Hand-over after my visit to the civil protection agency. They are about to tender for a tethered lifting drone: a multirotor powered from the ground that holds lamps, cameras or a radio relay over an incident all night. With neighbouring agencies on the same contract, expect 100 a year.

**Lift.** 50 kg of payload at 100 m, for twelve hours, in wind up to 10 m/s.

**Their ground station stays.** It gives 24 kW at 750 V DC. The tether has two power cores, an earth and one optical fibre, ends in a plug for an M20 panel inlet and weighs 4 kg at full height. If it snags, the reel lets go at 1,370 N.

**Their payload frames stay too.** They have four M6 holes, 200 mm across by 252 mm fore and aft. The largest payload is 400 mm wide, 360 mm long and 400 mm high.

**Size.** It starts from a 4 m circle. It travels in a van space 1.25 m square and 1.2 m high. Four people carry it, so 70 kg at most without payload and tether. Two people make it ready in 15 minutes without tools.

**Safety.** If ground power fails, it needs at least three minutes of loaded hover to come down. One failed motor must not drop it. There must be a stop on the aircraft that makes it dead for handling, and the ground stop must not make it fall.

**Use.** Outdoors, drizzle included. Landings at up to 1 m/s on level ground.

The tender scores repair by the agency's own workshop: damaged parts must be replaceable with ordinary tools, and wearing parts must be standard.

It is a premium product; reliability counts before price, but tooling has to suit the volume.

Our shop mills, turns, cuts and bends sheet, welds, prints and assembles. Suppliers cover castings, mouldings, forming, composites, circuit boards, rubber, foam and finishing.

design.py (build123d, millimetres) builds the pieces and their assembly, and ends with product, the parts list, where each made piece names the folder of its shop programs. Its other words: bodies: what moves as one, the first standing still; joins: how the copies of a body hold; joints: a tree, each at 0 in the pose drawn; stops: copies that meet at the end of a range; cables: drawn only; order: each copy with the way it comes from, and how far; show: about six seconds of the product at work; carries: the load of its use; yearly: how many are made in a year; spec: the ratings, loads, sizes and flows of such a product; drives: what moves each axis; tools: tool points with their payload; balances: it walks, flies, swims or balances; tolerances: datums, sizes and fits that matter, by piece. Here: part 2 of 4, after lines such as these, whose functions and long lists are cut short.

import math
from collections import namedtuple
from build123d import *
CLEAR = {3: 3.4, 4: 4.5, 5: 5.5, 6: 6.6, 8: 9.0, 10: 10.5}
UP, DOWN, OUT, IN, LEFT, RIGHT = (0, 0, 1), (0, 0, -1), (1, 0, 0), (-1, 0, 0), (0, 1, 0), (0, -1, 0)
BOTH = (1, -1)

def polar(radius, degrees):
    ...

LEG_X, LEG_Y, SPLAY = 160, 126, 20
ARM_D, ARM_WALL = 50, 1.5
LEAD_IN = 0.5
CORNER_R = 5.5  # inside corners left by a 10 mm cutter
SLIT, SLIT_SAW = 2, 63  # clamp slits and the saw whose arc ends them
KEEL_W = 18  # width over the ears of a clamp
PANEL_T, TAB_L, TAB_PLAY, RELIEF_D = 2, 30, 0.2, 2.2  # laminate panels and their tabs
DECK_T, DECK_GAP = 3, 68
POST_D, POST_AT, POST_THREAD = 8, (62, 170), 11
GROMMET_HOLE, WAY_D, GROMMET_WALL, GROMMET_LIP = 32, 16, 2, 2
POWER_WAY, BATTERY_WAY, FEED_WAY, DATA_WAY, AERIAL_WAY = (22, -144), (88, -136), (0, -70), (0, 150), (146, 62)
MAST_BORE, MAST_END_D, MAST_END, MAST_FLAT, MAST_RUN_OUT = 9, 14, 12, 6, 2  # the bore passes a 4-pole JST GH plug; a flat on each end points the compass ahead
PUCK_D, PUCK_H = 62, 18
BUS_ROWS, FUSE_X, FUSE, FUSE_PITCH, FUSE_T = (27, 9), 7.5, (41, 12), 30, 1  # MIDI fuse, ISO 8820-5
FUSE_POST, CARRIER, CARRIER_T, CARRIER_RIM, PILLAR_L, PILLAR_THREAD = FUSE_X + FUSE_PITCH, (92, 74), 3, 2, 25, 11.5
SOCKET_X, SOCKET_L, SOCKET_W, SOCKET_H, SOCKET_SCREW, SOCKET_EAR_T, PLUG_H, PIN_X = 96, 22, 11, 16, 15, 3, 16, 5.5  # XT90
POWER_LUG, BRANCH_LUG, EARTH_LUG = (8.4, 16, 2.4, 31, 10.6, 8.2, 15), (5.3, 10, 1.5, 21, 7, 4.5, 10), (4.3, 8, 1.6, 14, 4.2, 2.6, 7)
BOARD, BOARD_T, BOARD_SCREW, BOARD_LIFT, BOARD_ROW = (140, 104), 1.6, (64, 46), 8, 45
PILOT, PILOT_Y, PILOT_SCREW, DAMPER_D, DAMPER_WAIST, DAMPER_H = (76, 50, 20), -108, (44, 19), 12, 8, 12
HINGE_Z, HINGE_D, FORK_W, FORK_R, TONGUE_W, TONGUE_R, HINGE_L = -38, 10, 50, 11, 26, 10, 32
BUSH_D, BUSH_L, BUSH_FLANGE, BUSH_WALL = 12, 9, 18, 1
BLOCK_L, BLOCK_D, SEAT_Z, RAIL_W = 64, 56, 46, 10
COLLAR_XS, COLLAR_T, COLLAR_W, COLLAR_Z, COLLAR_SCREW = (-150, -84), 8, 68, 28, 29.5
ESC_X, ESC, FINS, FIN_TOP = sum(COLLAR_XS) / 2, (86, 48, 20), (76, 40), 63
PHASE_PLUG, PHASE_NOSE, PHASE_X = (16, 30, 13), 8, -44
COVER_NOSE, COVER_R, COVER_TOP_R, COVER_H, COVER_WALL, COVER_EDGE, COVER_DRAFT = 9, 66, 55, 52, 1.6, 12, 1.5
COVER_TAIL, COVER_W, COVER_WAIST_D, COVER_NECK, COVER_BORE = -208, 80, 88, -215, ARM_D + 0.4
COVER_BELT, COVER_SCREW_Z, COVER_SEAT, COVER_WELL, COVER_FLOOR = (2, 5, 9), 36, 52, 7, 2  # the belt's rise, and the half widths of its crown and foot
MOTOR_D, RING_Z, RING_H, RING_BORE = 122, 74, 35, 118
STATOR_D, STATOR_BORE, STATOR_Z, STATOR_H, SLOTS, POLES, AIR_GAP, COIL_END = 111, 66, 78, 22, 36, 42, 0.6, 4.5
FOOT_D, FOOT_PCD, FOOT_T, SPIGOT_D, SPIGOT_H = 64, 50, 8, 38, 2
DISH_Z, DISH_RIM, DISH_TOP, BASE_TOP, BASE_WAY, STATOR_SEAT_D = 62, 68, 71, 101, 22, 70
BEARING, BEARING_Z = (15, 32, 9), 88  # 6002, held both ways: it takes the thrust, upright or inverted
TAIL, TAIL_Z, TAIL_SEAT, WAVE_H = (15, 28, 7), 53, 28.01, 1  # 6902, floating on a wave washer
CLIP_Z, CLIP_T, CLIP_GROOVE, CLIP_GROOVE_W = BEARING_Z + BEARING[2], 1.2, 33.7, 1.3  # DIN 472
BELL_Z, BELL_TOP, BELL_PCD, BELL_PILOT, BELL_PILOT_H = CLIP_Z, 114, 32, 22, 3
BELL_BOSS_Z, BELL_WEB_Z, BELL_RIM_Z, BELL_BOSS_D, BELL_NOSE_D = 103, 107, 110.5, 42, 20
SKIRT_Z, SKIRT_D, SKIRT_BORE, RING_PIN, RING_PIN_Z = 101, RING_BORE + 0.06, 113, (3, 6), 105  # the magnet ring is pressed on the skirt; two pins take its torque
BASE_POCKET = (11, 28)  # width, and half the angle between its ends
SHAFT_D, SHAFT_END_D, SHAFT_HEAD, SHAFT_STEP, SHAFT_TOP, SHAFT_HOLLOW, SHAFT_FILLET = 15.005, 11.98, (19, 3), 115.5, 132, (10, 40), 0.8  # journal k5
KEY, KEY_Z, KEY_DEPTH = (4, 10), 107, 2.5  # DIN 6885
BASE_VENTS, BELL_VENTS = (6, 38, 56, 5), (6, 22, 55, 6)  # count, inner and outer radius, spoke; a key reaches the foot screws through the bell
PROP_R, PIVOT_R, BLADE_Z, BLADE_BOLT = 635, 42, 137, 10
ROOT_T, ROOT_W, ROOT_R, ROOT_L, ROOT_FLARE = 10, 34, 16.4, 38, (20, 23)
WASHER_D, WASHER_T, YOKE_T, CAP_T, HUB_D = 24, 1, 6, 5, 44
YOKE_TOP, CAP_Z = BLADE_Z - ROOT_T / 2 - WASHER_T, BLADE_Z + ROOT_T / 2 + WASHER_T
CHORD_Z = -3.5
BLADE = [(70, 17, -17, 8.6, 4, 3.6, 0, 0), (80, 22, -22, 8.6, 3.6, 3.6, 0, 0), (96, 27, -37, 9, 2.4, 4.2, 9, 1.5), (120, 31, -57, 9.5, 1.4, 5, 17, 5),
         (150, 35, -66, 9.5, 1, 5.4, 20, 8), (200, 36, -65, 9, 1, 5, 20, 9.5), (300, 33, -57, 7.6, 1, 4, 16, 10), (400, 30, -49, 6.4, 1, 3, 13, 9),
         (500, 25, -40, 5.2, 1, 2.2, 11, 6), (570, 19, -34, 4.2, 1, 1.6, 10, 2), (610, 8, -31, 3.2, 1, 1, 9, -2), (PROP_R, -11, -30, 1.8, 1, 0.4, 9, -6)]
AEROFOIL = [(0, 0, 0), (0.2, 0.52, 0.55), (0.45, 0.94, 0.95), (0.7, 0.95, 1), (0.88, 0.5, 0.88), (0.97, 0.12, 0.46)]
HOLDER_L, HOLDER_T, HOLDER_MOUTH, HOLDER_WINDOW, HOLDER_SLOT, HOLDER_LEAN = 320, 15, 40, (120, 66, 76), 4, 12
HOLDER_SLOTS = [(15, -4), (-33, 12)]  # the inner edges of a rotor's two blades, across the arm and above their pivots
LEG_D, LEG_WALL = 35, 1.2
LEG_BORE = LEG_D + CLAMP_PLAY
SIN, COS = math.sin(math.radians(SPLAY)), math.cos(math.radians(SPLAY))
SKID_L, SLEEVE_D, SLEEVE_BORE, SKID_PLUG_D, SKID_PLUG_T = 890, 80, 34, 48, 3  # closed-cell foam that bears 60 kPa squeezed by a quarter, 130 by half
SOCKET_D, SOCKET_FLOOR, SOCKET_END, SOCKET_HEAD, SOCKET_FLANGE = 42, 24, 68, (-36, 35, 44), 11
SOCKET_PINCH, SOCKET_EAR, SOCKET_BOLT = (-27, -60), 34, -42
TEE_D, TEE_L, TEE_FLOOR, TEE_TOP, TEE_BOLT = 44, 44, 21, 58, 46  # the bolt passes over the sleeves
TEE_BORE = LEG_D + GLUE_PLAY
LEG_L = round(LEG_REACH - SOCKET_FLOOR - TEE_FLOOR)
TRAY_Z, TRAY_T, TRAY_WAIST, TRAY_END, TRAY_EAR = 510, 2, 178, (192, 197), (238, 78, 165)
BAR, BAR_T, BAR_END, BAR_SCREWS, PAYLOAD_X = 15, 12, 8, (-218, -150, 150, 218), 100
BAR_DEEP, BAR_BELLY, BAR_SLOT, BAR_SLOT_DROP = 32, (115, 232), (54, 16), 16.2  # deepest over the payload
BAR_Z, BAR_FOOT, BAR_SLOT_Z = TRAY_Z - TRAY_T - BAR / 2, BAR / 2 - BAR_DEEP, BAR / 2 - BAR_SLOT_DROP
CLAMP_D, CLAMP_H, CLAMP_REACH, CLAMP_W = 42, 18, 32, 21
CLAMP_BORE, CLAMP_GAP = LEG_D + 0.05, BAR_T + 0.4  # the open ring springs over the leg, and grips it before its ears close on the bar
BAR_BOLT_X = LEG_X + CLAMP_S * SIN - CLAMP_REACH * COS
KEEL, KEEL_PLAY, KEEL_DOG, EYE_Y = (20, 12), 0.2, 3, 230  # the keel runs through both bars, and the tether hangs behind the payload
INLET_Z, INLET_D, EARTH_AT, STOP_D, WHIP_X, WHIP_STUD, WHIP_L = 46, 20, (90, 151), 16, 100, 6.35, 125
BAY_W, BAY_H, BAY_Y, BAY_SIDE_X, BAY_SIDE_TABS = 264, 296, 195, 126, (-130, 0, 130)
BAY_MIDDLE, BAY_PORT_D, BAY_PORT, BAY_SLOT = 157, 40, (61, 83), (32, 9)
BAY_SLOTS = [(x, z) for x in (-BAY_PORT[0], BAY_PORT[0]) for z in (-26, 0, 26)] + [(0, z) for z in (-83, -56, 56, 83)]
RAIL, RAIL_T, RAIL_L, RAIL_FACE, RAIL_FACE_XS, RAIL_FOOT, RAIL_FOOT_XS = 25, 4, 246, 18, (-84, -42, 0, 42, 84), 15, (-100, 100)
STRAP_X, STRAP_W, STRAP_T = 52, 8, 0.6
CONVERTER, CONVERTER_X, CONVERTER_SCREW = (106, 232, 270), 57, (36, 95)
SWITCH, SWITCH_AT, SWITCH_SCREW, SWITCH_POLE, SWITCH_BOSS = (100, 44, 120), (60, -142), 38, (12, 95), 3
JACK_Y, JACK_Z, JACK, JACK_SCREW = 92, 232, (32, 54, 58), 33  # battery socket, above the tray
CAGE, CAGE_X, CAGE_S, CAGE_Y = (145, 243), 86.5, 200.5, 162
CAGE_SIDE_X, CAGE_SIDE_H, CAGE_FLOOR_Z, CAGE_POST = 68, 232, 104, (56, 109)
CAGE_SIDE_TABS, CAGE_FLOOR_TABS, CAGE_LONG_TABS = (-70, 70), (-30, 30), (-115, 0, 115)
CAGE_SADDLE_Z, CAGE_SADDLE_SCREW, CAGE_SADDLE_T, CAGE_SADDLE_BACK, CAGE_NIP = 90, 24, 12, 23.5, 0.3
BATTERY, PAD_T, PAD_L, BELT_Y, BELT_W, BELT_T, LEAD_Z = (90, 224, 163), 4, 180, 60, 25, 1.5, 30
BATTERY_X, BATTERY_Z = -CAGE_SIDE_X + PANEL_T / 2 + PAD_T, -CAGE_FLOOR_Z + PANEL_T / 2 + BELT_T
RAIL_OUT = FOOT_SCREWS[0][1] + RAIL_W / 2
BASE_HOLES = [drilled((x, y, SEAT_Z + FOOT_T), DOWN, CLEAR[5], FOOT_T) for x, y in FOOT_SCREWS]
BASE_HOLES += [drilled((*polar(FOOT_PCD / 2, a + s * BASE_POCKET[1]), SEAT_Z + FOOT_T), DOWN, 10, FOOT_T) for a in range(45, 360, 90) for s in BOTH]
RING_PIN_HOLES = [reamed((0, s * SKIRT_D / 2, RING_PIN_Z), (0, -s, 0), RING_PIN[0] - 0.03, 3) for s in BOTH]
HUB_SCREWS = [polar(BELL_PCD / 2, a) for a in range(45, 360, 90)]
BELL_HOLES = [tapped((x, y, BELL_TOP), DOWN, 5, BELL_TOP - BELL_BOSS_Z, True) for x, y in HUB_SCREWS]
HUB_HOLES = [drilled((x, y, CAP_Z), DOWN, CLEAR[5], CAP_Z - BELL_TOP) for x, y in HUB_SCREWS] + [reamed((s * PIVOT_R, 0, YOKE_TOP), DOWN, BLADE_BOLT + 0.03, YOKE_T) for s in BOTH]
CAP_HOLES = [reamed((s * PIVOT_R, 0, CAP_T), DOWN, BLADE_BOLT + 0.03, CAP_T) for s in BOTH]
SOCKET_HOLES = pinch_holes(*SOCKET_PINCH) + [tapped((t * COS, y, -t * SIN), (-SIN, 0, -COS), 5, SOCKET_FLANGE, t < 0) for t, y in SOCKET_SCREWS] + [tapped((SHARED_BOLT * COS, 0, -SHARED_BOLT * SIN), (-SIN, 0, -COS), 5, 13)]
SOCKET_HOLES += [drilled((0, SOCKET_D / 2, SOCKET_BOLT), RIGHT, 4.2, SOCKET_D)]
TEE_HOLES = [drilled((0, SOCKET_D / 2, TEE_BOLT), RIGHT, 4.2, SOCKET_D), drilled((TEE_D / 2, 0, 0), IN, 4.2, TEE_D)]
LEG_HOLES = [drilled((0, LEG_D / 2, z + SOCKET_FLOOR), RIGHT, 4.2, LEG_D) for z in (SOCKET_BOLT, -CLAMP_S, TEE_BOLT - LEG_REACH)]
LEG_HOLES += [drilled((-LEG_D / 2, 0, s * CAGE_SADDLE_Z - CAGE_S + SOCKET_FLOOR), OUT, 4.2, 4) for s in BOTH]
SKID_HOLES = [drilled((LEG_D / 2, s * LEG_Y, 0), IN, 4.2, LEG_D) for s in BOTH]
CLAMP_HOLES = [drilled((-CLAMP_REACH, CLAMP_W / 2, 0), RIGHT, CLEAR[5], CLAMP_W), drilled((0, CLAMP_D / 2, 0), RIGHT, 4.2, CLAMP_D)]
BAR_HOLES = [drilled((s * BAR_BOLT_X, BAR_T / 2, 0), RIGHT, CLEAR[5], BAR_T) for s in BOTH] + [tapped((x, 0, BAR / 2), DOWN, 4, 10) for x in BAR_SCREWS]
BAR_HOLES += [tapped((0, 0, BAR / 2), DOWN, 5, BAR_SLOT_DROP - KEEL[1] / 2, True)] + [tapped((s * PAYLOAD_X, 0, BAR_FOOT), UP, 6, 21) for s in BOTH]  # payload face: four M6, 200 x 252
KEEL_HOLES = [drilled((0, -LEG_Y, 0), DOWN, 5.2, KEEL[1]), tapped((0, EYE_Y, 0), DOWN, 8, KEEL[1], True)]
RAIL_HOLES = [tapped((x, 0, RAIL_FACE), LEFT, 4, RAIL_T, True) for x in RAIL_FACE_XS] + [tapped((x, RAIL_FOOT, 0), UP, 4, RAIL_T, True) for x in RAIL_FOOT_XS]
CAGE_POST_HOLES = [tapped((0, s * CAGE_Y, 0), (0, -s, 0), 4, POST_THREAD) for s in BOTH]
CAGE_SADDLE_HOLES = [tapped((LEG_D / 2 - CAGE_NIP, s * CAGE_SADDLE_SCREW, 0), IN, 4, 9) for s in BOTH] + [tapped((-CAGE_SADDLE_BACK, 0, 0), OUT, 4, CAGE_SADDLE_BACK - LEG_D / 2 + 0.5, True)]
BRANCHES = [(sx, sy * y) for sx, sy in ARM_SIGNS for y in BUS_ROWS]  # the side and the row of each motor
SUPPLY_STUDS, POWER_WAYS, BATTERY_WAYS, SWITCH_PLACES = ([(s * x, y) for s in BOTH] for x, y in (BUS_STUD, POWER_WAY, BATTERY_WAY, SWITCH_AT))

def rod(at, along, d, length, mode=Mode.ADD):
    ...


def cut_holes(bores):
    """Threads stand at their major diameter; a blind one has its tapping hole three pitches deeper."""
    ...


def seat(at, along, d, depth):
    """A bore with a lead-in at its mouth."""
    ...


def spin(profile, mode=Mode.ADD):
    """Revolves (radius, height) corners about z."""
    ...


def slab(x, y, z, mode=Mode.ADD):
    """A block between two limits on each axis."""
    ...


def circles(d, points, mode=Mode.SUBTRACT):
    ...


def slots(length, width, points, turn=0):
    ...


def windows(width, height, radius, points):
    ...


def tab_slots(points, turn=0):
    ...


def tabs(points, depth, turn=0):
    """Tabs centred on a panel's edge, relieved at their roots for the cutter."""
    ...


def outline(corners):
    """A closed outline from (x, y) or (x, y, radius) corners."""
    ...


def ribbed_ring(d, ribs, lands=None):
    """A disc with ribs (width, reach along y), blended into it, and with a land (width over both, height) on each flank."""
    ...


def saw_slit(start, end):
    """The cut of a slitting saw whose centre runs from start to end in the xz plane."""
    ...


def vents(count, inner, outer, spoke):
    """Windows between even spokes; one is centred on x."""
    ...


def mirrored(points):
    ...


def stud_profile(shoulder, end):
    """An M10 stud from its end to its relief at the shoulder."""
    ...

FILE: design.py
def cover_body(inset):
    """One flank of the tip housing as a solid, drafted along y: a belted barrel between the motors, the controllers' pod, and a waist along the tube."""
    lean, top, (rise, crown, foot) = math.tan(math.radians(COVER_DRAFT)), COVER_H - inset, COVER_BELT
    with BuildPart(mode=Mode.PRIVATE) as body:
        with BuildSketch(Plane.XZ):
            with BuildLine():
                wide, narrow = COVER_NOSE + COVER_R - inset, COVER_NOSE + COVER_TOP_R - inset
                Polyline((wide, -foot), (wide + rise, -crown), (wide + rise, crown), (wide, foot))
                for s in BOTH:
                    TangentArc((wide, s * foot), (narrow, s * top), tangent=(-0.08, s))
                Polyline((narrow, top), (COVER_NOSE, top), (COVER_NOSE, -top), (narrow, -top))
            make_face()
        revolve(axis=Axis((COVER_NOSE, 0, 0), UP))
        fillet(body.edges().group_by(Axis.Z)[-1] + body.edges().group_by(Axis.Z)[0], 8 - inset)
        far = 2 * COVER_R
        extrude(Plane.YZ * outline([(0, -top), (far, far * lean - top), (far, top - far * lean), (0, top)]), far, both=True, mode=Mode.INTERSECT)
        with BuildPart(mode=Mode.PRIVATE) as pod:
            with BuildSketch(Plane.XZ):
                with Locations((COVER_TAIL / 2, 0)):
                    RectangleRounded(-COVER_TAIL - 2 * inset, 2 * top, COVER_EDGE + 3 - inset)
            extrude(amount=COVER_W / 2 - inset, dir=LEFT, taper=COVER_DRAFT)
            fillet(pod.edges().group_by(Axis.Y)[-1], COVER_EDGE - inset)
        with BuildPart(mode=Mode.PRIVATE) as waist:
            r, end = COVER_WAIST_D / 2 - inset, COVER_NECK + inset
            with BuildSketch(Plane.XZ):
                add(outline([(0, 0), (0, -r), (end + 2 * r * lean, -r, 14 - inset), (end, 0)]))
            revolve(axis=Axis.X, revolution_arc=180)
        add([pod.part, waist.part])
    return body.part


# Each cover screw: its place, the face that its boss stands on, and the floor of its well
COVER_SCREWS = [(x, 0, COLLAR_W / 2, COLLAR_W / 2 + COVER_FLOOR) for x in COLLAR_XS] + [(0, s * COVER_SCREW_Z, RAIL_OUT, COVER_SEAT) for s in BOTH]


def peg(at, d, length, mode=Mode.ADD, along=LEFT, draft=COVER_DRAFT):
    """A cone that widens by its draft."""
    with Locations(Plane(at, z_dir=along)):
        Cone(d / 2, d / 2 + length * math.tan(math.radians(draft)), length, align=(Align.CENTER, Align.CENTER, Align.MIN), mode=mode)


def cover_bosses():
    with BuildPart(mode=Mode.PRIVATE) as bosses:
        for x, z, face, floor in COVER_SCREWS:
            peg((x, floor - COVER_FLOOR, z), COVER_WELL + 2 * COVER_WALL, 20)
            if floor - face > COVER_FLOOR:
                peg((x, face, z), CLEAR[3] + 2 * COVER_WALL, floor - face)
        add(cover_body(COVER_WALL / 2), mode=Mode.INTERSECT)
    return bosses.part


def cover_screw_holes():
    with BuildPart(mode=Mode.PRIVATE) as holes:
        for x, z, face, floor in COVER_SCREWS:
            peg((x, floor, z), CLEAR[3], floor - face, along=RIGHT, draft=0.6)
    return holes.part


def cover_openings():
    """The notches for the fins, the motors' feet and their leads, and the half round for the tube."""
    with BuildPart(mode=Mode.PRIVATE) as openings:
        with BuildSketch(mode=Mode.PRIVATE) as notches:
            for x, length, width in ((ESC_X, FINS[0] + 2, FINS[1] + 2), (PHASE_X + 10, 40, PHASE_PLUG[1] - 2)):
                add(outline([(x - length / 2 - 1, -1), (x + length / 2 + 1, -1), (x + length / 2, width / 2, 3), (x - length / 2, width / 2, 3)]))
            Circle(FOOT_D / 2 + 0.4)
        for s in BOTH:
            extrude(Pos(0, 0, s * COVER_H) * notches.sketch, 2 * COVER_WALL, both=True)
        rod((COVER_NECK - 1, 0, 0), OUT, COVER_BORE, 10)
    return openings.part


def make_tip_cover():
    """The two flanks are alike, and come off sideways with the motors in place."""
    with BuildPart() as cover:
        add(cover_body(0))
        add(cover_body(COVER_WALL), mode=Mode.SUBTRACT)
        add(cover_bosses())
        add(cover_openings(), mode=Mode.SUBTRACT)
        add(cover_screw_holes(), mode=Mode.SUBTRACT)
        for x, z, face, floor in COVER_SCREWS:
            peg((x, floor, z), COVER_WELL, 20, Mode.SUBTRACT)
    return cover.part


# Motors

BASE_FOOT = [(SPIGOT_D / 2 - LEAD_IN, SEAT_Z - SPIGOT_H), (SPIGOT_D / 2, SEAT_Z - SPIGOT_H + LEAD_IN), (SPIGOT_D / 2, SEAT_Z), (FOOT_D / 2, SEAT_Z), (FOOT_D / 2, DISH_Z), (MOTOR_D / 2, DISH_RIM)]
BASE_HEAD = [(STATOR_BORE / 2 - 0.02 - LEAD_IN, BASE_TOP), (STATOR_BORE / 2 - 0.02, BASE_TOP - LEAD_IN), (STATOR_BORE / 2 - 0.02, STATOR_Z), (STATOR_SEAT_D / 2, STATOR_Z), (STATOR_SEAT_D / 2, DISH_TOP), (MOTOR_D / 2, DISH_TOP)]
BASE_BORE = [(BEARING[1] / 2 + LEAD_IN, BASE_TOP), (BEARING[1] / 2, BASE_TOP - LEAD_IN), (BEARING[1] / 2, BEARING_Z), (TAIL_SEAT / 2 + 0.3, BEARING_Z), (TAIL_SEAT / 2, BEARING_Z - 0.3),
             (TAIL_SEAT / 2, TAIL_Z - WAVE_H), (BASE_WAY / 2, TAIL_Z - WAVE_H), (BASE_WAY / 2, SEAT_Z - SPIGOT_H)]


def make_motor_base():
    with BuildPart() as base:
        spin(BASE_FOOT + BASE_HEAD[::-1] + BASE_BORE)
        rod((0, 0, CLIP_Z), UP, CLIP_GROOVE, CLIP_GROOVE_W, Mode.SUBTRACT)
        extrude(Plane.XY.offset(DISH_Z) * vents(*BASE_VENTS), DISH_TOP - DISH_Z, mode=Mode.SUBTRACT)
        with BuildSketch(Plane.XY.offset(SEAT_Z + FOOT_T)):  # the foot screws lie in four pockets
            width, half = BASE_POCKET
            for angle in range(45, 360, 90):
                SlotArc(Edge.make_three_point_arc(*[polar(FOOT_PCD / 2, angle + s * half) for s in (-1, 0, 1)]), width)
        extrude(amount=BASE_TOP, mode=Mode.SUBTRACT)
        cut_holes(BASE_HOLES)
    return base.part


SPACER = (19, BEARING[0] + 0.1, BEARING_Z - TAIL_Z - TAIL[2])  # outside, bore, length; between the inner rings


def make_bearing_spacer():
    with BuildPart() as spacer:
        rod((0, 0, 0), UP, SPACER[0], SPACER[2])
        rod((0, 0, 0), UP, SPACER[1], SPACER[2], Mode.SUBTRACT)
    return spacer.part


JOURNAL_TOP, SHAFT_FOOT = BELL_Z - 0.5, TAIL_Z - SHAFT_HEAD[1]  # the nut, at 15 N m, clamps bell, inner rings and spacer against the head
SHAFT_PROFILE = [(SHAFT_END_D / 2 - LEAD_IN, SHAFT_STEP), (SHAFT_END_D / 2, SHAFT_STEP - LEAD_IN), (SHAFT_END_D / 2, JOURNAL_TOP), (SHAFT_D / 2 - LEAD_IN, JOURNAL_TOP), (SHAFT_D / 2, JOURNAL_TOP - LEAD_IN),
                 (SHAFT_D / 2, TAIL_Z), (SHAFT_HEAD[0] / 2, TAIL_Z), (SHAFT_HEAD[0] / 2, SHAFT_FOOT)]
KEY_FLOOR = SHAFT_END_D / 2 - KEY_DEPTH


def make_motor_shaft():
    with BuildPart() as shaft:
        spin([(0, SHAFT_TOP), *stud_profile(SHAFT_STEP, SHAFT_TOP), *SHAFT_PROFILE, (0, SHAFT_FOOT)])
        fillet(shaft.edges().sort_by_distance((0, 0, JOURNAL_TOP))[0], SHAFT_FILLET)
        with BuildSketch(Plane.YZ.offset(KEY_FLOOR)):
            with Locations((0, KEY_Z)):
                SlotOverall(KEY[1] + 0.2, KEY[0], rotation=90)
        extrude(amount=KEY[0], mode=Mode.SUBTRACT)
        rod((0, 0, SHAFT_FOOT), UP, *SHAFT_HOLLOW, Mode.SUBTRACT)
    return shaft.part


BELL_RECESS = [(BELL_NOSE_D / 2, BELL_BOSS_Z), (BELL_BOSS_D / 2, BELL_BOSS_Z), (BELL_BOSS_D / 2, BELL_WEB_Z), (SKIRT_BORE / 2, BELL_WEB_Z), (SKIRT_BORE / 2, SKIRT_Z)]
BELL_SKIRT = [(SKIRT_D / 2 - LEAD_IN, SKIRT_Z), (SKIRT_D / 2, SKIRT_Z + LEAD_IN), (SKIRT_D / 2, RING_Z + RING_H), (MOTOR_D / 2, RING_Z + RING_H)]
BELL_OVER = [(BELL_PILOT / 2 - 0.02 - LEAD_IN, BELL_TOP + BELL_PILOT_H), (BELL_PILOT / 2 - 0.02, BELL_TOP + BELL_PILOT_H - LEAD_IN), (BELL_PILOT / 2 - 0.02, BELL_TOP), (HUB_D / 2 + 1, BELL_TOP), (MOTOR_D / 2, BELL_RIM_Z)]
BELL_BORE, KEYWAY_TO = 12, 7.8


def make_motor_bell():
    with BuildPart() as bell:
        spin([(0, BELL_Z), (BELL_NOSE_D / 2, BELL_Z), *BELL_RECESS, *BELL_SKIRT, *BELL_OVER[::-1], (0, BELL_OVER[0][1])])
        seat((0, 0, BELL_Z), UP, BELL_BORE, BELL_OVER[0][1] - BELL_Z)
        slab((0, KEYWAY_TO), (-KEY[0] / 2, KEY[0] / 2), (BELL_Z, BELL_OVER[0][1]), Mode.SUBTRACT)
        extrude(Plane.XY.offset(BELL_WEB_Z) * vents(*BELL_VENTS), BELL_TOP - BELL_WEB_Z, mode=Mode.SUBTRACT)
        cut_holes(BELL_HOLES + RING_PIN_HOLES)
    return bell.part


# Propellers

def yoke_outline():
    with BuildSketch(mode=Mode.PRIVATE) as yoke:
        half = [(PIVOT_R + 14, -13, 12), (PIVOT_R + 14, 13, 12), (PIVOT_R - 12, 15, 20), (PIVOT_R - ROOT_W / 2 - 5, HUB_D / 2, 8)]
        half = [(x, -y, r) for x, y, r in half[:1:-1]] + half
        add(outline(half + [(-x, -y, r) for x, y, r in half]))
    return yoke.sketch


def make_propeller_hub():
    with BuildPart() as hub:
        rod((0, 0, BELL_TOP), UP, HUB_D - 1, YOKE_TOP - YOKE_T - BELL_TOP)
        extrude(Plane.XY.offset(YOKE_TOP - YOKE_T) * yoke_outline(), YOKE_T)
        with BuildSketch(Plane.XY.offset(YOKE_TOP)):  # the block's ends stop the folded blades
            RectangleRounded(2 * PIVOT_R - ROOT_W, HUB_D - 10, 8)
        extrude(amount=CAP_Z - YOKE_TOP)
        seat((0, 0, BELL_TOP), UP, BELL_PILOT, CAP_Z - BELL_TOP)
        cut_holes(HUB_HOLES)
    return hub.part


def make_hub_cap():
    with BuildPart() as cap:
        with BuildSketch():
            add(yoke_outline())
            circles(CLEAR[5], HUB_SCREWS)
            circles(14, [(0, 0)])
        extrude(amount=CAP_T)
        cut_holes(CAP_HOLES)
    return cap.part


def make_blade(hand):
    """A bought carbon blade: a solid eye, and a twisted aerofoil of skins on a foam core; hand 1 turns anticlockwise from above."""
    flank, (flare, wide) = ROOT_W / 2, ROOT_FLARE
    with BuildPart(mode=Mode.PRIVATE) as wing:
        for radius, lead, trail, thick, edge, camber, pitch, rise in BLADE:
            way, chord = Vector(0, *polar(1, pitch)), lead - trail
            back, face = ([(a * chord, c * camber + s * (edge + t * (thick - edge)) / 2) for a, c, t in AEROFOIL] for s in BOTH)
            with BuildSketch(Plane((radius - PIVOT_R, hand * trail * way.Y, CHORD_Z + rise + trail * way.Z), x_dir=(0, hand * way.Y, way.Z), z_dir=(hand, 0, 0))):
                with BuildLine():
                    add(Edge.make_spline([Vector(p) for p in back + [(chord, 0)] + face[::-1]], parameters=[0, 20, 45, 70, 88, 98, 104, 110, 120, 138, 163, 188, 208]))
                    Line(face[0], back[0])
                make_face()
        loft()
    with BuildPart() as blade:
        with BuildSketch():
            with BuildLine():
                ThreePointArc((0, ROOT_R), (-ROOT_R, 0), (0, -ROOT_R))
                Polyline((0, -ROOT_R), (6, -flank), (flare, -flank), (ROOT_L, -wide), (ROOT_L, wide), (flare, flank), (6, flank), (0, ROOT_R))
            make_face()
            circles(BLADE_BOLT + 0.2, [(0, 0)])
        extrude(amount=ROOT_T / 2, both=True)
        add(wing.part)
    return blade.part


def make_blade_holder():
    """Its mouth springs over the arm tube, and the four folded blades are pushed edgeways into its slots; turned over, it suits the other hand."""
    width, (wide, high, middle) = BATTERY[2], HOLDER_WINDOW
    with BuildPart() as holder:
        with BuildSketch():
            RectangleRounded(width, HOLDER_L, 6)
            circles(ARM_D - 2, [(0, 0)])
            Polygon((0, -HOLDER_MOUTH / 2), (width / 2, -ARM_D / 2 - 2), (width / 2, ARM_D / 2 + 2), (0, HOLDER_MOUTH / 2), align=None, mode=Mode.SUBTRACT)
            windows(wide, high, 12, mirrored([(0, middle)]))
            for s in BOTH:
                for x, y in HOLDER_SLOTS:
                    start = Vector(s * x, s * BLADE_Z + y)
                    SlotCenterPoint(start + Vector(polar(math.copysign(width / 2, s * x), s * HOLDER_LEAN)), start, HOLDER_SLOT, mode=Mode.SUBTRACT)
        extrude(amount=HOLDER_T)
    return holder.part


# Landing gear; sockets, tees and clamps have z up along the leg

SOCKET_SLIT = ((2 - LEG_D / 2 - SLIT_SAW / 2, -SOCKET_END - SLIT_SAW), (2 - LEG_D / 2 - SLIT_SAW / 2, -54))


def make_leg_socket():
    inner, outer, width = SOCKET_HEAD
    with BuildPart() as socket:
        extrude(Plane.XY.offset(-SOCKET_END) * Rot(0, 0, 90) * ribbed_ring(SOCKET_D, [(KEEL_W, SOCKET_EAR)]), SOCKET_END - SOCKET_FLOOR)
        slab((-SOCKET_D, SOCKET_D), (-width / 2, width / 2), (-SOCKET_FLOOR, SOCKET_FLOOR))
        under = lambda t: (t * COS - SOCKET_FLANGE * SIN, -t * SIN - SOCKET_FLANGE * COS)
        neck = -SOCKET_D / 2 - 4
        side = [(inner * COS, -inner * SIN), (outer * COS, -outer * SIN), (outer * COS, -SOCKET_END), (-SOCKET_EAR, -SOCKET_END), (-SOCKET_EAR, SOCKET_PINCH[1] + 8, 3),
                (neck, SOCKET_PINCH[1] + 8, CORNER_R), (neck, under((neck + SOCKET_FLANGE * SIN) / COS)[1], CORNER_R), under(inner)]
        extrude(Plane.XZ * outline(side), width, both=True, mode=Mode.INTERSECT)
        seat((0, 0, -SOCKET_END), UP, LEG_BORE, SOCKET_END - SOCKET_FLOOR)
        saw_slit(*SOCKET_SLIT)
        cut_holes(SOCKET_HOLES)
    return socket.part


def make_leg():
    with BuildPart() as leg:
        rod((0, 0, 0), DOWN, LEG_D, LEG_L)
        rod((0, 0, 0), DOWN, LEG_D - 2 * LEG_WALL, LEG_L, Mode.SUBTRACT)
        cut_holes(LEG_HOLES)
    return leg.part


def make_skid():
    with BuildPart() as skid:
        rod((0, -SKID_L / 2, 0), LEFT, LEG_D, SKID_L)
        rod((0, -SKID_L / 2, 0), LEFT, LEG_D - 2 * LEG_WALL, SKID_L, Mode.SUBTRACT)
        cut_holes(SKID_HOLES)
    return skid.part


def make_skid_tee():
    with BuildPart() as tee:
        with BuildSketch(Plane.XZ):
            Circle(TEE_D / 2)
            with Locations((0, TEE_D / 4)):
                Rectangle(TEE_D, TEE_D / 2)
        extrude(amount=TEE_L / 2, both=True)
        rod((0, 0, TEE_D / 2), UP, SOCKET_D, TEE_TOP - TEE_D / 2)
        seat((0, 0, TEE_TOP), DOWN, TEE_BORE, TEE_TOP - TEE_FLOOR)
        for s in BOTH:
            seat((0, s * TEE_L / 2, 0), (0, -s, 0), TEE_BORE, TEE_L / 2)
        cut_holes(TEE_HOLES)
    return tee.part


END_SLEEVE_L, MID_SLEEVE_L = SKID_L / 2 - LEG_Y - TEE_L / 2, 2 * LEG_Y - TEE_L


def make_sleeve(length):
    with BuildPart() as sleeve:
        rod((0, 0, 0), LEFT, SLEEVE_D, length)
        rod((0, 0, 0), LEFT, SLEEVE_BORE, length, Mode.SUBTRACT)
    return sleeve.part


def make_end_sleeve():
    return make_sleeve(END_SLEEVE_L)


def make_middle_sleeve():
    return make_sleeve(MID_SLEEVE_L)


def make_bar_clamp():
    with BuildPart() as clamp:
        extrude(Rot(0, 0, 90) * ribbed_ring(CLAMP_D, [(CLAMP_W, CLAMP_REACH + 8)]), CLAMP_H / 2, both=True)
        seat((0, 0, CLAMP_H / 2), DOWN, CLAMP_BORE, CLAMP_H)
        slab((-2 * CLAMP_REACH, 0), (-CLAMP_GAP / 2, CLAMP_GAP / 2), (-CLAMP_H, CLAMP_H), Mode.SUBTRACT)
        cut_holes(CLAMP_HOLES)
    return clamp.part


BAR_L, KEEL_ENDS = 2 * round(BAR_BOLT_X + BAR_END), (-LEG_Y - 10, EYE_Y + 12)


def make_cross_bar():
    """Its belly is the payload's face; the keel and the bay's straps pass through it."""
    with BuildPart() as bar:
        with BuildSketch(Plane.XZ):
            half = [(BAR_BELLY[0], BAR_FOOT, 20), (BAR_BELLY[1], -BAR / 2, 20), (BAR_L / 2, -BAR / 2, 2), (BAR_L / 2, BAR / 2, 2)]
            add(outline(half + [(-x, z, r) for x, z, r in half[::-1]]))
            slots(sum(KEEL) + 2 * KEEL_PLAY, KEEL[1] + KEEL_PLAY, [(0, BAR_SLOT_Z)])
            slots(*BAR_SLOT, [(s * STRAP_X, BAR_SLOT_Z) for s in BOTH])
        extrude(amount=BAR_T / 2, both=True)
        cut_holes(BAR_HOLES)
    return bar.part


def make_tether_keel():
    with BuildPart() as keel:
        slab((-KEEL[0] / 2, KEEL[0] / 2), KEEL_ENDS, (-KEEL[1], 0))
        cut_holes(KEEL_HOLES)
    return keel.part


# Tray and bay

RAIL_FEET = mirrored([(RAIL_FOOT_XS[1], BAY_Y - RAIL_FOOT)])
BAY_TABS = mirrored([(BAY_SIDE_X + PANEL_T / 2, y) for y in BAY_SIDE_TABS])
CONVERTER_SCREWS = mirrored([(CONVERTER_X + s * CONVERTER_SCREW[0], CONVERTER_SCREW[1]) for s in BOTH])
SWITCH_SCREWS = [(x + s * SWITCH_SCREW, y) for x, y in SWITCH_PLACES for s in BOTH]


def make_tray():
    (end_x, end_y), (ear_x, ear_in, ear_out) = TRAY_END, TRAY_EAR
    quarter = [(TRAY_WAIST, ear_in, 12), (ear_x, ear_in, 12), (ear_x, ear_out, 12), (end_x, end_y, 8)]
    half = [(x, -y, r) for x, y, r in quarter[::-1]] + quarter
    with BuildPart() as tray:
        with BuildSketch():
            add(outline(half + [(-x, -y, r) for x, y, r in half]))
            circles(CLEAR[4], mirrored([(x, LEG_Y) for x in BAR_SCREWS]) + RAIL_FEET + SWITCH_SCREWS + [EARTH_AT])
            circles(CLEAR[5], CONVERTER_SCREWS)
            tab_slots(BAY_TABS, 90)
            windows(96, 168, 12, mirrored([(CONVERTER_X, 0)]))
            windows(140, 30, 12, [(0, EARTH_AT[1])])
        extrude(amount=TRAY_T)
    return tray.part

def bay_plate(middle_d):
    with Locations((0, BAY_H / 2)):
        RectangleRounded(BAY_W, BAY_H, 3)
    circles(middle_d, [(0, BAY_MIDDLE)])
    circles(BAY_PORT_D, [(x, BAY_MIDDLE + z) for x, z in mirrored([BAY_PORT])])
    slots(*BAY_SLOT, [(x, BAY_MIDDLE + z) for x, z in BAY_SLOTS])
    circles(CLEAR[4], [(x, z) for x in RAIL_FACE_XS for z in (RAIL_FACE, BAY_H - RAIL_FACE)])


def make_bay_end():
    with BuildPart() as plate:
        with BuildSketch():
            bay_plate(BAY_PORT_D)
        extrude(amount=PANEL_T)
    return plate.part


def make_bay_back():
    """It carries the stop button, the tether inlet and the two aerials."""
    with BuildPart() as plate:
        with BuildSketch():
            bay_plate(STOP_D + 0.2)
            circles(INLET_D + 0.3, [(0, INLET_Z)])
            circles(6.5, [(s * WHIP_X, INLET_Z) for s in BOTH])
        extrude(amount=PANEL_T)
    return plate.part


def make_bay_top():
    with BuildPart() as plate:
        with BuildSketch():
            RectangleRounded(BAY_W, 2 * (BAY_Y + PANEL_T), 3)
            circles(CLEAR[4], RAIL_FEET)
            circles(GROMMET_HOLE, POWER_WAYS + BATTERY_WAYS)
            circles(WAY_D, [DATA_WAY])
            slots(*BAY_SLOT, mirrored([(0, y) for y in (40, 80, 120)]))
            tab_slots(BAY_TABS, 90)
        extrude(amount=PANEL_T)
    return plate.part


def make_bay_side():
    with BuildPart() as plate:
        with BuildSketch():
            with Locations((0, BAY_H / 2)):
                Rectangle(2 * BAY_Y - TAB_PLAY, BAY_H)
            tabs([(y, z) for y in BAY_SIDE_TABS for z in (0, BAY_H)], PANEL_T - TAB_PLAY)
            windows(100, 180, 16, [(-58, 116), (58, 116)])
            windows(48, 180, 16, [(-150, 116), (150, 116)])
            windows(88, 52, 12, [(0, 250)])
            circles(CLEAR[3], [(s * JACK_Y + y, JACK_Z) for s in BOTH for y in (-JACK_SCREW, JACK_SCREW)])
        extrude(amount=PANEL_T)
    return plate.part


def make_bay_rail():
    with BuildPart() as rail:
        with BuildSketch(Plane.YZ):
            Polygon((0, 0), (RAIL, 0), (RAIL, RAIL_T), (RAIL_T, RAIL_T), (RAIL_T, RAIL), (0, RAIL), align=None)
        extrude(amount=RAIL_L / 2, both=True)
        cut_holes(RAIL_HOLES)
    return rail.part


# Battery cages: open on the outside, where the pack comes out once its plug is pulled and its two straps are undone

def make_cage_end():
    with BuildPart() as plate:
        with BuildSketch():
            RectangleRounded(*CAGE, 2)
            tab_slots([(-CAGE_SIDE_X, z) for z in CAGE_SIDE_TABS], 90)
            tab_slots(mirrored([(CAGE_FLOOR_TABS[1], CAGE_FLOOR_Z)]))
            circles(CLEAR[4], mirrored([CAGE_POST]))
            circles(30, mirrored([(38, 0)]))
            slots(30, 7, mirrored([(38, 76), (30, 50), (30, 32)]))
        extrude(amount=PANEL_T)
    return plate.part


def make_cage_side():
    with BuildPart() as plate:
        with BuildSketch():
            Rectangle(2 * CAGE_Y - TAB_PLAY, CAGE_SIDE_H)
            tabs(mirrored([(CAGE_Y - TAB_PLAY / 2, CAGE_SIDE_TABS[1])]), PANEL_T, 90)
            tab_slots(mirrored([(y, CAGE_FLOOR_Z) for y in CAGE_LONG_TABS]))
            slots(BELT_W + 5, 4, [(s * BELT_Y, z) for s in BOTH for z in (BATTERY_Z - BELT_T / 2, BATTERY_Z + BATTERY[2] + BELT_T / 2)])
            circles(CLEAR[4], mirrored([(LEG_Y + s * CAGE_SADDLE_SCREW, CAGE_SADDLE_Z) for s in BOTH]))
            windows(64, 36, 10, [(0, LEAD_Z), (0, -LEAD_Z)])
            circles(44, mirrored([(72, 0)]))
        extrude(amount=PANEL_T)
    return plate.part


def make_cage_floor():
    with BuildPart() as plate:
        with BuildSketch():
            half = CAGE_SIDE_X - PANEL_T / 2 - TAB_PLAY / 2
            Rectangle(2 * half, 2 * CAGE_Y - TAB_PLAY)
            tabs(mirrored([(CAGE_FLOOR_TABS[1], CAGE_Y - TAB_PLAY / 2)]), PANEL_T)
            tabs([(-half, y) for y in CAGE_LONG_TABS], PANEL_T, 90)
            windows(70, 56, 12, mirrored([(0, 0), (0, 116)]))
        extrude(amount=PANEL_T)
    return plate.part


def make_cage_post():
    with BuildPart() as post:
        rod((0, -CAGE_Y, 0), LEFT, POST_D, 2 * CAGE_Y)
        cut_holes(CAGE_POST_HOLES)
    return post.part


def make_cage_saddle():
    face, wide = LEG_D / 2 - CAGE_NIP, CAGE_SADDLE_SCREW + 5
    with BuildPart() as saddle:
        with BuildSketch():
            half = [(face, wide, 1), (2, wide, 3), (-CAGE_SADDLE_BACK, 15, 14)]
            add(outline(half + [(x, -y, r) for x, y, r in half[::-1]]))
            slots(2 * LEG_D, LEG_D, [(LEG_D / 2, 0)])
        extrude(amount=CAGE_SADDLE_T / 2, both=True)
        cut_holes(CAGE_SADDLE_HOLES)
    return saddle.part


def make_battery_pad():
    with BuildPart() as pad:
        with BuildSketch():
            RectangleRounded(PAD_L, BATTERY[2] - 4, 6)
            windows(64, 36, 10, [(0, LEAD_Z - BATTERY_Z - BATTERY[2] / 2)])
        extrude(amount=PAD_T)
    return pad.part


# Bought parts

CAP_HEAD = {3: (5.5, 2.5), 4: (7, 3), 5: (8.5, 4), 6: (10, 5), 8: (13, 6)}  # head, key
BUTTON_HEAD = {3: (5.7, 1.65, 2), 4: (7.6, 2.2, 2.5), 5: (9.5, 2.75, 3), 8: (14, 4.4, 5)}  # head, height, key
LOCK_NUT = {4: (7, 3.2, 5), 5: (8, 4.7, 6.2), 8: (13, 6.8, 9.2), 10: (16, 8.4, 11.4)}  # flats, thread, height


def hexagon(flats, z, height, mode=Mode.ADD):
    with BuildSketch(Plane.XY.offset(z), mode=Mode.PRIVATE) as section:
        RegularPolygon(flats / 2, 6, major_radius=False)
    extrude(section.sketch, height, mode=mode)


def shank(d, length):
    return [(0, -length), (0.4 * d, -length), (d / 2, 0.12 * d - length), (d / 2, 0)]


def make_cap_screw(d, length):
    head, key = CAP_HEAD[d]
    with BuildPart() as screw:
        spin(shank(d, length) + [(head / 2, 0), (head / 2, 0.9 * d), (head / 2 - 0.1 * d, d), (0, d)])
        hexagon(key, d, -0.55 * d, Mode.SUBTRACT)
    return screw.part


def make_button_screw(d, length):
    head, high, key = BUTTON_HEAD[d]
    with BuildPart() as screw:
        spin(shank(d, length) + [(head / 2, 0), (head / 2, 0.15 * high), (0.43 * head, 0.5 * high), (0.23 * head, high), (0, high)])
        hexagon(key, high, -0.6 * high, Mode.SUBTRACT)
    return screw.part


def make_set_screw(d, length):
    with BuildPart() as screw:
        spin(shank(d, length) + [(0, 0)])
        hexagon(d / 2, 0, -0.39 * length, Mode.SUBTRACT)
    return screw.part


HAND_SCREW, HAND_BOSS, HAND_GRIP = (6, 20), (14, 4), (32, 12)


def make_hand_screw():
    """A lobed grip on a steel boss; the nylon patch on its thread is not drawn."""
    (boss, foot), (grip, high) = HAND_BOSS, HAND_GRIP
    with BuildPart() as screw:
        spin(shank(*HAND_SCREW) + [(boss / 2, 0), (boss / 2, foot), (0, foot)])
        with BuildSketch(Plane.XY.offset(foot)):
            Circle(grip / 2)
            circles(8, [polar(grip / 2 + 2, a) for a in range(0, 360, 60)])
        extrude(amount=high)
    return screw.part


def make_stud(d, length):
    """A clinch stud, from the face that its head lies flush in."""
    with BuildPart() as stud:
        spin([(0, 0), (d / 2, 0), (d / 2, length - 0.6), (d / 2 - 0.6, length), (0, length)])
    return stud.part


PLUNGER_HEX, PLUNGER_KNOB = (12, 8), (18, 12)


def make_plunger(thread, length, pin, travel):
    """The body of a small index plunger, from the face that its hexagon seats on."""
    with BuildPart() as body:
        spin(shank(thread, length) + [(0, 0)])
        hexagon(PLUNGER_HEX[0], 0, PLUNGER_HEX[1])
        rod((0, 0, -length), UP, pin + 0.06, length + PLUNGER_HEX[1], Mode.SUBTRACT)
    return body.part


def make_plunger_knob(thread, length, pin, travel):
    """Its knob and pin, with the pin out."""
    (d, high), foot, tip = PLUNGER_KNOB, PLUNGER_HEX[1], -length - travel
    with BuildPart() as knob:
        spin([(0, tip), (0.4 * pin, tip), (pin / 2, tip + 0.1 * pin), (pin / 2, foot), (0.33 * d, foot), (0.33 * d, foot + 0.4 * high), (d / 2, foot + 0.65 * high), (d / 2, foot + high), (0, foot + high)])
        fillet(knob.edges().group_by(Axis.Z)[-1], 2.5)
    return knob.part


def make_shoulder_screw(shoulder, thread=13, high=7):
    """ISO 7379: a 10 mm shoulder with an M8 thread, from the face under its head."""
    with BuildPart() as screw:
        spin([(0, -shoulder - thread), (3.3, -shoulder - thread), (4, 0.7 - shoulder - thread), (4, -shoulder), (4.7, -shoulder), (4.99, 0.3 - shoulder), (4.99, 0), (8, 0), (8, high - 0.6), (7.4, high), (0, high)])
        hexagon(5, high, -0.7 * high, Mode.SUBTRACT)
    return screw.part


def make_lock_nut(d):
    flats, thread, high = LOCK_NUT[d]
    with BuildPart() as nut:
        hexagon(flats, 0, thread)
        spin([(0, thread), (0.47 * flats, thread), (0.4 * flats, high), (0, high)])
        rod((0, 0, 0), UP, d, high, Mode.SUBTRACT)
    return nut.part


def make_thin_nut(d, flats, high):
    with BuildPart() as nut:
        hexagon(flats, 0, high)
        rod((0, 0, 0), UP, d, high, Mode.SUBTRACT)
    return nut.part


def make_ring(bore, outside, high):
    with BuildPart() as ring:
        rod((0, 0, 0), UP, outside, high)
        rod((0, 0, 0), UP, bore, high, Mode.SUBTRACT)
    return ring.part


def make_dowel(d, length):
    with BuildPart() as pin:
        rod((0, 0, 0), UP, d, length)
        chamfer(pin.edges().filter_by(GeomType.CIRCLE), d / 10)
    return pin.part


def make_hinge_bush():
    with BuildPart() as bush:
        spin([(HINGE_D / 2, BUSH_WALL), (BUSH_FLANGE / 2, BUSH_WALL), (BUSH_FLANGE / 2, 0), (BUSH_D / 2, 0), (BUSH_D / 2, BUSH_WALL - BUSH_L), (HINGE_D / 2, BUSH_WALL - BUSH_L)])
    return bush.part


def make_circlip():
    with BuildPart() as clip:
        with BuildSketch():
            Circle(CLIP_GROOVE / 2)
            circles(CLIP_GROOVE - 5.2, [(0, -0.6)])
            circles(5, [(-5.6, -13.2), (5.6, -13.2)], Mode.ADD)
            circles(2.5, [(-5.6, -13.2), (5.6, -13.2)])
            Rectangle(6.6, CLIP_GROOVE, align=(Align.CENTER, Align.MAX), mode=Mode.SUBTRACT)
            Circle(CLIP_GROOVE / 2, mode=Mode.INTERSECT)
        extrude(amount=CLIP_T)
    return clip.part


def make_wave_washer():
    wave = (WAVE_H - 0.3) / 2
    rims = [Edge.make_spline([(*polar(r, a), wave + wave * math.cos(math.radians(3 * a))) for a in range(0, 360, 10)], periodic=True) for r in (11.5, 13.8)]
    with BuildPart() as washer:
        extrude(Face.make_surface_from_curves(*rims), amount=0.3, dir=UP)
    return washer.part


def make_key():
    with BuildPart() as key:
        with BuildSketch():
            SlotOverall(KEY[1], KEY[0])
        extrude(amount=KEY[0])
        chamfer(key.faces().sort_by(Axis.Z)[0].edges() + key.faces().sort_by(Axis.Z)[-1].edges(), 0.2)
    return key.part


def make_stator():
    """The laminated core with its coils on the teeth."""
    with BuildPart() as stator:
        with BuildSketch(Plane.XY.offset(STATOR_Z)):
            Circle(STATOR_D / 2)
            with PolarLocations(STATOR_D / 2, SLOTS, 180 / SLOTS):
                Rectangle(5, 2, mode=Mode.SUBTRACT)
            Circle(STATOR_BORE / 2, mode=Mode.SUBTRACT)
        extrude(amount=STATOR_H)
        with PolarLocations(46, SLOTS):
            with Locations((0, 0, STATOR_Z + STATOR_H / 2)):
                Box(14, 6, STATOR_H + 2 * COIL_END)
    return stator.part


def make_magnet_ring():
    face = STATOR_D / 2 + AIR_GAP
    with BuildPart() as ring:
        with BuildSketch(Plane.XY.offset(STATOR_Z)):
            with PolarLocations(face, POLES):
                Rectangle(RING_BORE / 2 - face + 0.5, 7, align=(Align.MIN, Align.CENTER))
        extrude(amount=STATOR_H)
        spin([(RING_BORE / 2, RING_Z), (MOTOR_D / 2, RING_Z), (MOTOR_D / 2, RING_Z + RING_H), (RING_BORE / 2, RING_Z + RING_H)])
        for s in BOTH:
            rod((0, s * MOTOR_D / 2, RING_PIN_Z), (0, -s, 0), RING_PIN[0], RING_PIN[1], Mode.SUBTRACT)
    return ring.part


PLUG_GRIP = 0.02
ESC_END, ESC_LEVEL = ESC_X + ESC[0] / 2, COLLAR_Z + ESC[2] / 2


def keyed_nose(plane, length, width, depth, mode):
    """A plug's nose with one corner off, which enters its socket one way only; the sprung contacts are drawn as a tight fit."""
    x, y = length / 2, width / 2 + PLUG_GRIP * (mode == Mode.ADD)
    extrude(plane * outline([(-x, -y), (x, -y), (x, y - width / 3), (x - width / 3, y), (-x, y)]), -depth, mode=mode)


def phase_nose(mode):
    keyed_nose(Plane((ESC_END, 0, ESC_LEVEL), x_dir=LEFT, z_dir=OUT), PHASE_PLUG[1] - 3, PHASE_PLUG[2] - 3, PHASE_NOSE, mode)


def make_phase_plug():
    with BuildPart() as plug:
        with Locations((ESC_END, 0, ESC_LEVEL)):
            Box(*PHASE_PLUG, align=(Align.MIN, Align.CENTER, Align.CENTER))
        phase_nose(Mode.ADD)
    return plug.part


def make_motor_controller():
    (length, width, high), top = ESC, COLLAR_Z + ESC[2]
    with BuildPart() as case:
        with BuildSketch(Plane.XY.offset(COLLAR_Z)):
            with Locations((ESC_X, 0)):
                RectangleRounded(length, width, 4)
        extrude(amount=high)
        with BuildSketch(Plane.XY.offset(COLLAR_Z)):
            with Locations(*[(x, 0) for x in COLLAR_XS]):
                SlotCenterToCenter(2 * COLLAR_SCREW, COLLAR_T, rotation=90)
            circles(CLEAR[3], [(x, s * COLLAR_SCREW) for x in COLLAR_XS for s in BOTH])
        extrude(amount=3)
        with BuildSketch(Plane.XY.offset(top)):
            with Locations((ESC_X, 0)):
                RectangleRounded(*FINS, 3)
        extrude(amount=FIN_TOP - top)
        with Locations((ESC_X, 0, COVER_H + 1)):
            with GridLocations(0, FINS[1] / 7, 1, 6):
                Box(length, 3, FIN_TOP, align=(Align.CENTER, Align.CENTER, Align.MIN), mode=Mode.SUBTRACT)
        phase_nose(Mode.SUBTRACT)
    return case.part


def make_power_switch():
    """Its two tapped output terminals face -y; the leads to converter and battery leave its top."""
    (across, high), front = SWITCH_POLE, -SWITCH[1] / 2
    with BuildPart() as case:
        with BuildSketch():
            RectangleRounded(*SWITCH[:2], 4)
        extrude(amount=SWITCH[2])
        for s in BOTH:
            rod((s * across, front, high), RIGHT, POWER_LUG[1], SWITCH_BOSS)
            rod((s * across, front - SWITCH_BOSS, high), LEFT, 8, 14, Mode.SUBTRACT)
            rod((s * SWITCH_SCREW, 0, 0), UP, 4, 10, Mode.SUBTRACT)
    return case.part


def make_converter():
    """A case with four fans on +x, and a finned top."""
    width, length, high = CONVERTER
    with BuildPart() as case:
        with BuildSketch():
            RectangleRounded(width, length, 4)
        extrude(amount=high)
        for y in (-56, 56):
            for z in (68, 164):
                rod((width / 2, y, z), IN, 88, 10, Mode.SUBTRACT)
                rod((width / 2 - 10, y, z), OUT, 36, 9)
                with Locations(*[Location((width / 2 - 2, y, z), (a, 0, 0)) for a in (45, 135)]):
                    Box(2, 90, 4)
        with Locations((0, 0, high)):
            with GridLocations(12, 0, 7, 1):
                Box(6, length - 30, 16, mode=Mode.SUBTRACT)
        for x, y in mirrored([CONVERTER_SCREW]):
            rod((x, y, 0), UP, 5, 12, Mode.SUBTRACT)
    return case.part


def make_battery():
    with BuildPart() as pack:
        Box(*BATTERY, align=(Align.MIN, Align.CENTER, Align.MIN))
        fillet(pack.edges().filter_by(Axis.Z), 6)
    return pack.part


def make_band(corners, width, thick):
    """A strap drawn tight round (x, z) corners."""
    with BuildPart() as band:
        with BuildSketch(Plane.XZ):
            Polygon(*corners, align=None)
            offset(amount=thick)
            Polygon(*corners, align=None, mode=Mode.SUBTRACT)
        extrude(amount=width / 2, both=True)
    return band.part


def make_bay_strap():
    half = [(LEG_Y + BAR_T / 2, BAR_SLOT[1] / 2 - BAR_SLOT_DROP - TRAY_T), (BAY_Y + PANEL_T, -TRAY_T), (BAY_Y + PANEL_T, BAY_H + PANEL_T)]
    return make_band(half + [(-y, z) for y, z in half[::-1]], STRAP_W, STRAP_T)


def make_battery_strap():
    back, front, top = -CAGE_SIDE_X - PANEL_T / 2, BATTERY_X + BATTERY[0] + 2 * HOLDER_T, BATTERY_Z + BATTERY[2]
    return make_band([(back, BATTERY_Z), (front, BATTERY_Z), (front, top), (back, top)], BELT_W, BELT_T)


def motor_nose(mode):
    keyed_nose(Plane.XY.offset(SOCKET_H), SOCKET_L - 3, SOCKET_W - 2.4, 10, mode)


def make_motor_socket():
    with BuildPart() as socket:
        with BuildSketch():
            SlotCenterToCenter(2 * SOCKET_SCREW, SOCKET_W - 2)
            circles(CLEAR[3], [(s * SOCKET_SCREW, 0) for s in BOTH])
        extrude(amount=SOCKET_EAR_T)
        Box(SOCKET_L, SOCKET_W, SOCKET_H, align=(Align.CENTER, Align.CENTER, Align.MIN))
        motor_nose(Mode.SUBTRACT)
    return socket.part


def make_motor_plug():
    with BuildPart() as plug:
        with Locations((0, 0, SOCKET_H)):
            Box(SOCKET_L, SOCKET_W, PLUG_H, align=(Align.CENTER, Align.CENTER, Align.MIN))
        motor_nose(Mode.ADD)
    return plug.part


def make_fuse():
    """From the hole of one blade, along x."""
    with BuildPart() as fuse:
        with BuildSketch():
            with Locations((FUSE_PITCH / 2, 0)):
                RectangleRounded(*FUSE, 2)
            circles(CLEAR[5], [(0, 0), (FUSE_PITCH, 0)])
        extrude(amount=FUSE_T)
        with Locations((FUSE_PITCH / 2, 0, FUSE_T / 2)):
            Box(14, FUSE[1], 7)
    return fuse.part


def jack_nose(mode):
    keyed_nose(Plane((JACK[0] / 2, 0, 20 - JACK[2] / 2), x_dir=LEFT), JACK[1] - 8, JACK[0] - 6, 20, mode)


def make_battery_socket():
    with BuildPart() as socket:
        Box(*JACK, align=(Align.MIN, Align.CENTER, Align.CENTER))
        fillet(socket.edges().filter_by(Axis.Z).group_by(Axis.X)[-1], 4)
        slab((0, 7), (-JACK_SCREW - 4, JACK_SCREW + 4), (-5, 5))
        for s in BOTH:
            rod((0, s * JACK_SCREW, 0), OUT, 3, 7, Mode.SUBTRACT)
        jack_nose(Mode.SUBTRACT)
    return socket.part


def make_battery_plug():
    with BuildPart() as plug:
        slab((1, JACK[0]), (-JACK[1] / 2, JACK[1] / 2), (-1.5 * JACK[2], -JACK[2] / 2))
        fillet(plug.edges().filter_by(Axis.Z), 4)
        jack_nose(Mode.ADD)
    return plug.part


def make_cable_lug(hole, width, thick, reach, barrel, bore, length):
    with BuildPart() as lug:
        with BuildSketch():
            Circle(width / 2)
            with Locations((width / 4, 0)):
                Rectangle(width / 2 + 0.2, width)
            circles(hole, [(0, 0)])
        extrude(amount=thick)
        for x, wide, high, radius in ((width / 2, width, thick, 0.2 * thick), (reach - length, barrel, barrel, barrel / 2 - 0.02)):
            with BuildSketch(Plane.YZ.offset(x)):
                with Locations((0, high / 2)):
                    RectangleRounded(wide, high, radius)
        loft()
        rod((reach - length, 0, barrel / 2), OUT, barrel, length)
        rod((reach, 0, barrel / 2), IN, bore, length, Mode.SUBTRACT)
        rod((reach - length + 1.3, 0, barrel / 2), UP, 1.6, barrel, Mode.SUBTRACT)
    return lug.part


def make_grommet(d, bore, panel=DECK_T):
    """A flange on one side of the panel, and a tapered nose that is pushed through it."""
    hole = d / 2
    with BuildPart() as grommet:
        spin([(bore / 2, GROMMET_LIP), (hole + 1.5, GROMMET_LIP), (hole + 2.5, 0), (hole, 0), (hole, -panel), (hole + 0.6, -panel), (hole - 0.5, -panel - 3), (hole - GROMMET_WALL, -panel - 3), (bore / 2, -panel)])
    return grommet.part


def make_bus_pillar():
    with BuildPart() as pillar:
        hexagon(10, 0, PILLAR_L)
        rod((0, 0, 0), UP, 4, PILLAR_THREAD, Mode.SUBTRACT)
        rod((0, 0, PILLAR_L), DOWN, 4, PILLAR_THREAD, Mode.SUBTRACT)
    return pillar.part


def make_standoff():
    with BuildPart() as standoff:
        hexagon(5.5, 0, BOARD_LIFT)
        rod((0, 0, 0), DOWN, 3, 6)
        rod((0, 0, BOARD_LIFT), DOWN, 3, 6, Mode.SUBTRACT)
    return standoff.part


def make_damper():
    with BuildPart() as damper:
        half = [(0, 0), (DAMPER_D / 2, 0), (DAMPER_D / 2, 2), (DAMPER_WAIST / 2, 4.5)]
        spin(half + [(r, DAMPER_H - z) for r, z in half[::-1]])
        rod((0, 0, 0), DOWN, 3, 6)
        rod((0, 0, DAMPER_H), DOWN, 3, 5, Mode.SUBTRACT)
    return damper.part


def make_cased_board(size, screws):
    with BuildPart() as case:
        with BuildSketch():
            RectangleRounded(size[0], size[1], 4)
        extrude(amount=size[2])
        chamfer(case.edges().group_by(Axis.Z)[-1], 1.5)
        with BuildSketch():
            with Locations(*[(0, y) for x, y in screws if x > 0]):
                SlotCenterToCenter(2 * abs(screws[0][0]), 10)
            circles(CLEAR[3], screws)
        extrude(amount=2)
    return case.part


def make_antenna():
    with BuildPart() as puck:
        bore = MAST_END_D / 2 + 0.05
        spin([(bore, 0), (PUCK_D / 2 - 3, 0), (PUCK_D / 2, 3), (PUCK_D / 2, PUCK_H - 2), (0, PUCK_H + 1), (0, MAST_END + 1), (bore, MAST_END + 1)])
        fillet(puck.edges().filter_by(GeomType.CIRCLE).filter_by(lambda e: abs(e.center().Z - PUCK_H + 2) < 0.01), 6)
        rod((0, 0, MAST_END / 2), RIGHT, 4, PUCK_D, Mode.SUBTRACT)
    return puck.part


WHIP_OUT = 18
STOP_COLLAR, STOP_HEAD, STOP_STEM, STOP_RISE, STOP_THREAD, STOP_DEEP, STOP_TRAVEL, STOP_TABS = (20, 5), (30, 14), 13.1, 27, 9.5, 28, 4, (8.8, 13.3, 6)


def make_aerial():
    """A bulkhead stud through the panel, an elbow outside it, and the whip along -y."""
    with BuildPart() as aerial:
        rod((0, 0, 0), DOWN, WHIP_STUD, 8)
        hexagon(9, 0, 4)
        rod((0, 0, 0), UP, 8, WHIP_OUT)
        with Locations(Plane((0, 5, WHIP_OUT), z_dir=RIGHT)):
            Cone(5, 3.5, WHIP_L, align=(Align.CENTER, Align.CENTER, Align.MIN))
    return aerial.part


def make_stop_body():
    with BuildPart() as body:
        rod((0, 0, 0), UP, *STOP_COLLAR)
        fillet(body.edges().group_by(Axis.Z)[-1], 1.2)
        rod((0, 0, 0), DOWN, STOP_D, STOP_THREAD)
        rod((0, 0, 0), UP, STOP_STEM + 0.3, STOP_COLLAR[1], Mode.SUBTRACT)
    return body.part


def make_stop_head():
    with BuildPart() as head:
        rod((0, 0, STOP_RISE), DOWN, *STOP_HEAD)
        fillet(head.edges().group_by(Axis.Z)[-1], STOP_HEAD[1] / 2)
        fillet(head.edges().group_by(Axis.Z)[0], 1.5)
        rod((0, 0, STOP_COLLAR[1] - 0.8), UP, STOP_STEM, STOP_RISE - STOP_COLLAR[1] - 2)
    return head.part


def make_stop_nut():
    with BuildPart() as nut:
        with BuildSketch(Plane.XY.offset(-PANEL_T)):
            Circle(STOP_COLLAR[0] / 2)
            circles(2, [polar(STOP_COLLAR[0] / 2, a) for a in range(0, 360, 30)])
            circles(STOP_D, [(0, 0)])
        extrude(amount=-4)
    return nut.part


def make_stop_contacts():
    """A coupling on the body's end, and two contact blocks with solder tabs."""
    across, along, length = STOP_TABS
    with BuildPart() as contacts:
        with BuildSketch(Plane.XY.offset(-STOP_THREAD)):
            RectangleRounded(STOP_COLLAR[0], STOP_COLLAR[0], 2)
        extrude(amount=-6)
        for s in BOTH:
            slab((s * 0.15, s * (across - 0.15)), (-8.9, 8.9), (-STOP_DEEP, -STOP_THREAD - 6))
        with Locations((0, 0, -STOP_DEEP - length / 2)):
            with GridLocations(across, along, 2, 2):
                Box(2.8, 0.5, length)
    return contacts.part


def make_tether_inlet():
    with BuildPart() as inlet:
        spin([(0, -8), (7.5, -8), (7.5, -24), (INLET_D / 2, -24), (INLET_D / 2, 0), (14, 0), (14, 3), (INLET_D / 2, 3), (INLET_D / 2, 14), (0, 14)])
        slab((6, 7.5), (-1, 1), (-24, -8))
    return inlet.part


def make_tether_eye():  # DIN 580 M8
    with BuildPart() as eye:
        spin(shank(8, 13) + [(10, 0), (10, 2.7), (2.2, 6), (0, 6)])
        with Locations(Location((0, 0, 18), (90, 0, 0))):
            Torus(14, 4)
    return eye.part


def make_skid_plug():
    """A head, and a hollow stem with three ribs that bend over in the tube."""
    bore = LEG_D / 2 - LEG_WALL
    ribs = [corner for z in (-4, -9, -14) for corner in ((bore - 1.5, z), (bore + 0.35, z), (bore + 0.35, z - 0.6), (bore - 1.5, z - 1.4))]
    with BuildPart() as plug:
        spin([(0, SKID_PLUG_T), (SKID_PLUG_D / 2 - 2, SKID_PLUG_T), (SKID_PLUG_D / 2, 0), (bore - 1.5, 0), *ribs, (bore - 1.5, -18), (bore - 3, -18), (bore - 3, 0), (0, 0)])
    return plug.part


# Where each copy stands

def facing(at, way):
    """A place whose z points that way."""
    return Plane(at, z_dir=way).location


def heads(frames, bores, lift=0):
    """Screws in the mouths of these holes, their heads lift outside them."""
    return [f * facing(Vector(b.at) - Vector(b.along) * lift, -Vector(b.along)) for f in frames for b in bores]


def tails(frames, bores):
    """Nuts at the far ends of these holes."""
    return [f * facing(Vector(b.at) + Vector(b.along) * b.depth, b.along) for f in frames for b in bores]


def each(frames, *places):
    return [f * p for f in frames for p in places]


def spots(frame, points, z, way=UP):
    return [frame * facing((x, y, z), way) for x, y in points]


def branches(x, z):
    """A place in each motor's row, with x pointing outward."""
    return [CENTRE * Pos(side * x, y, z) * Rot(0, 0, 90 - 90 * side) for side, y in BRANCHES]
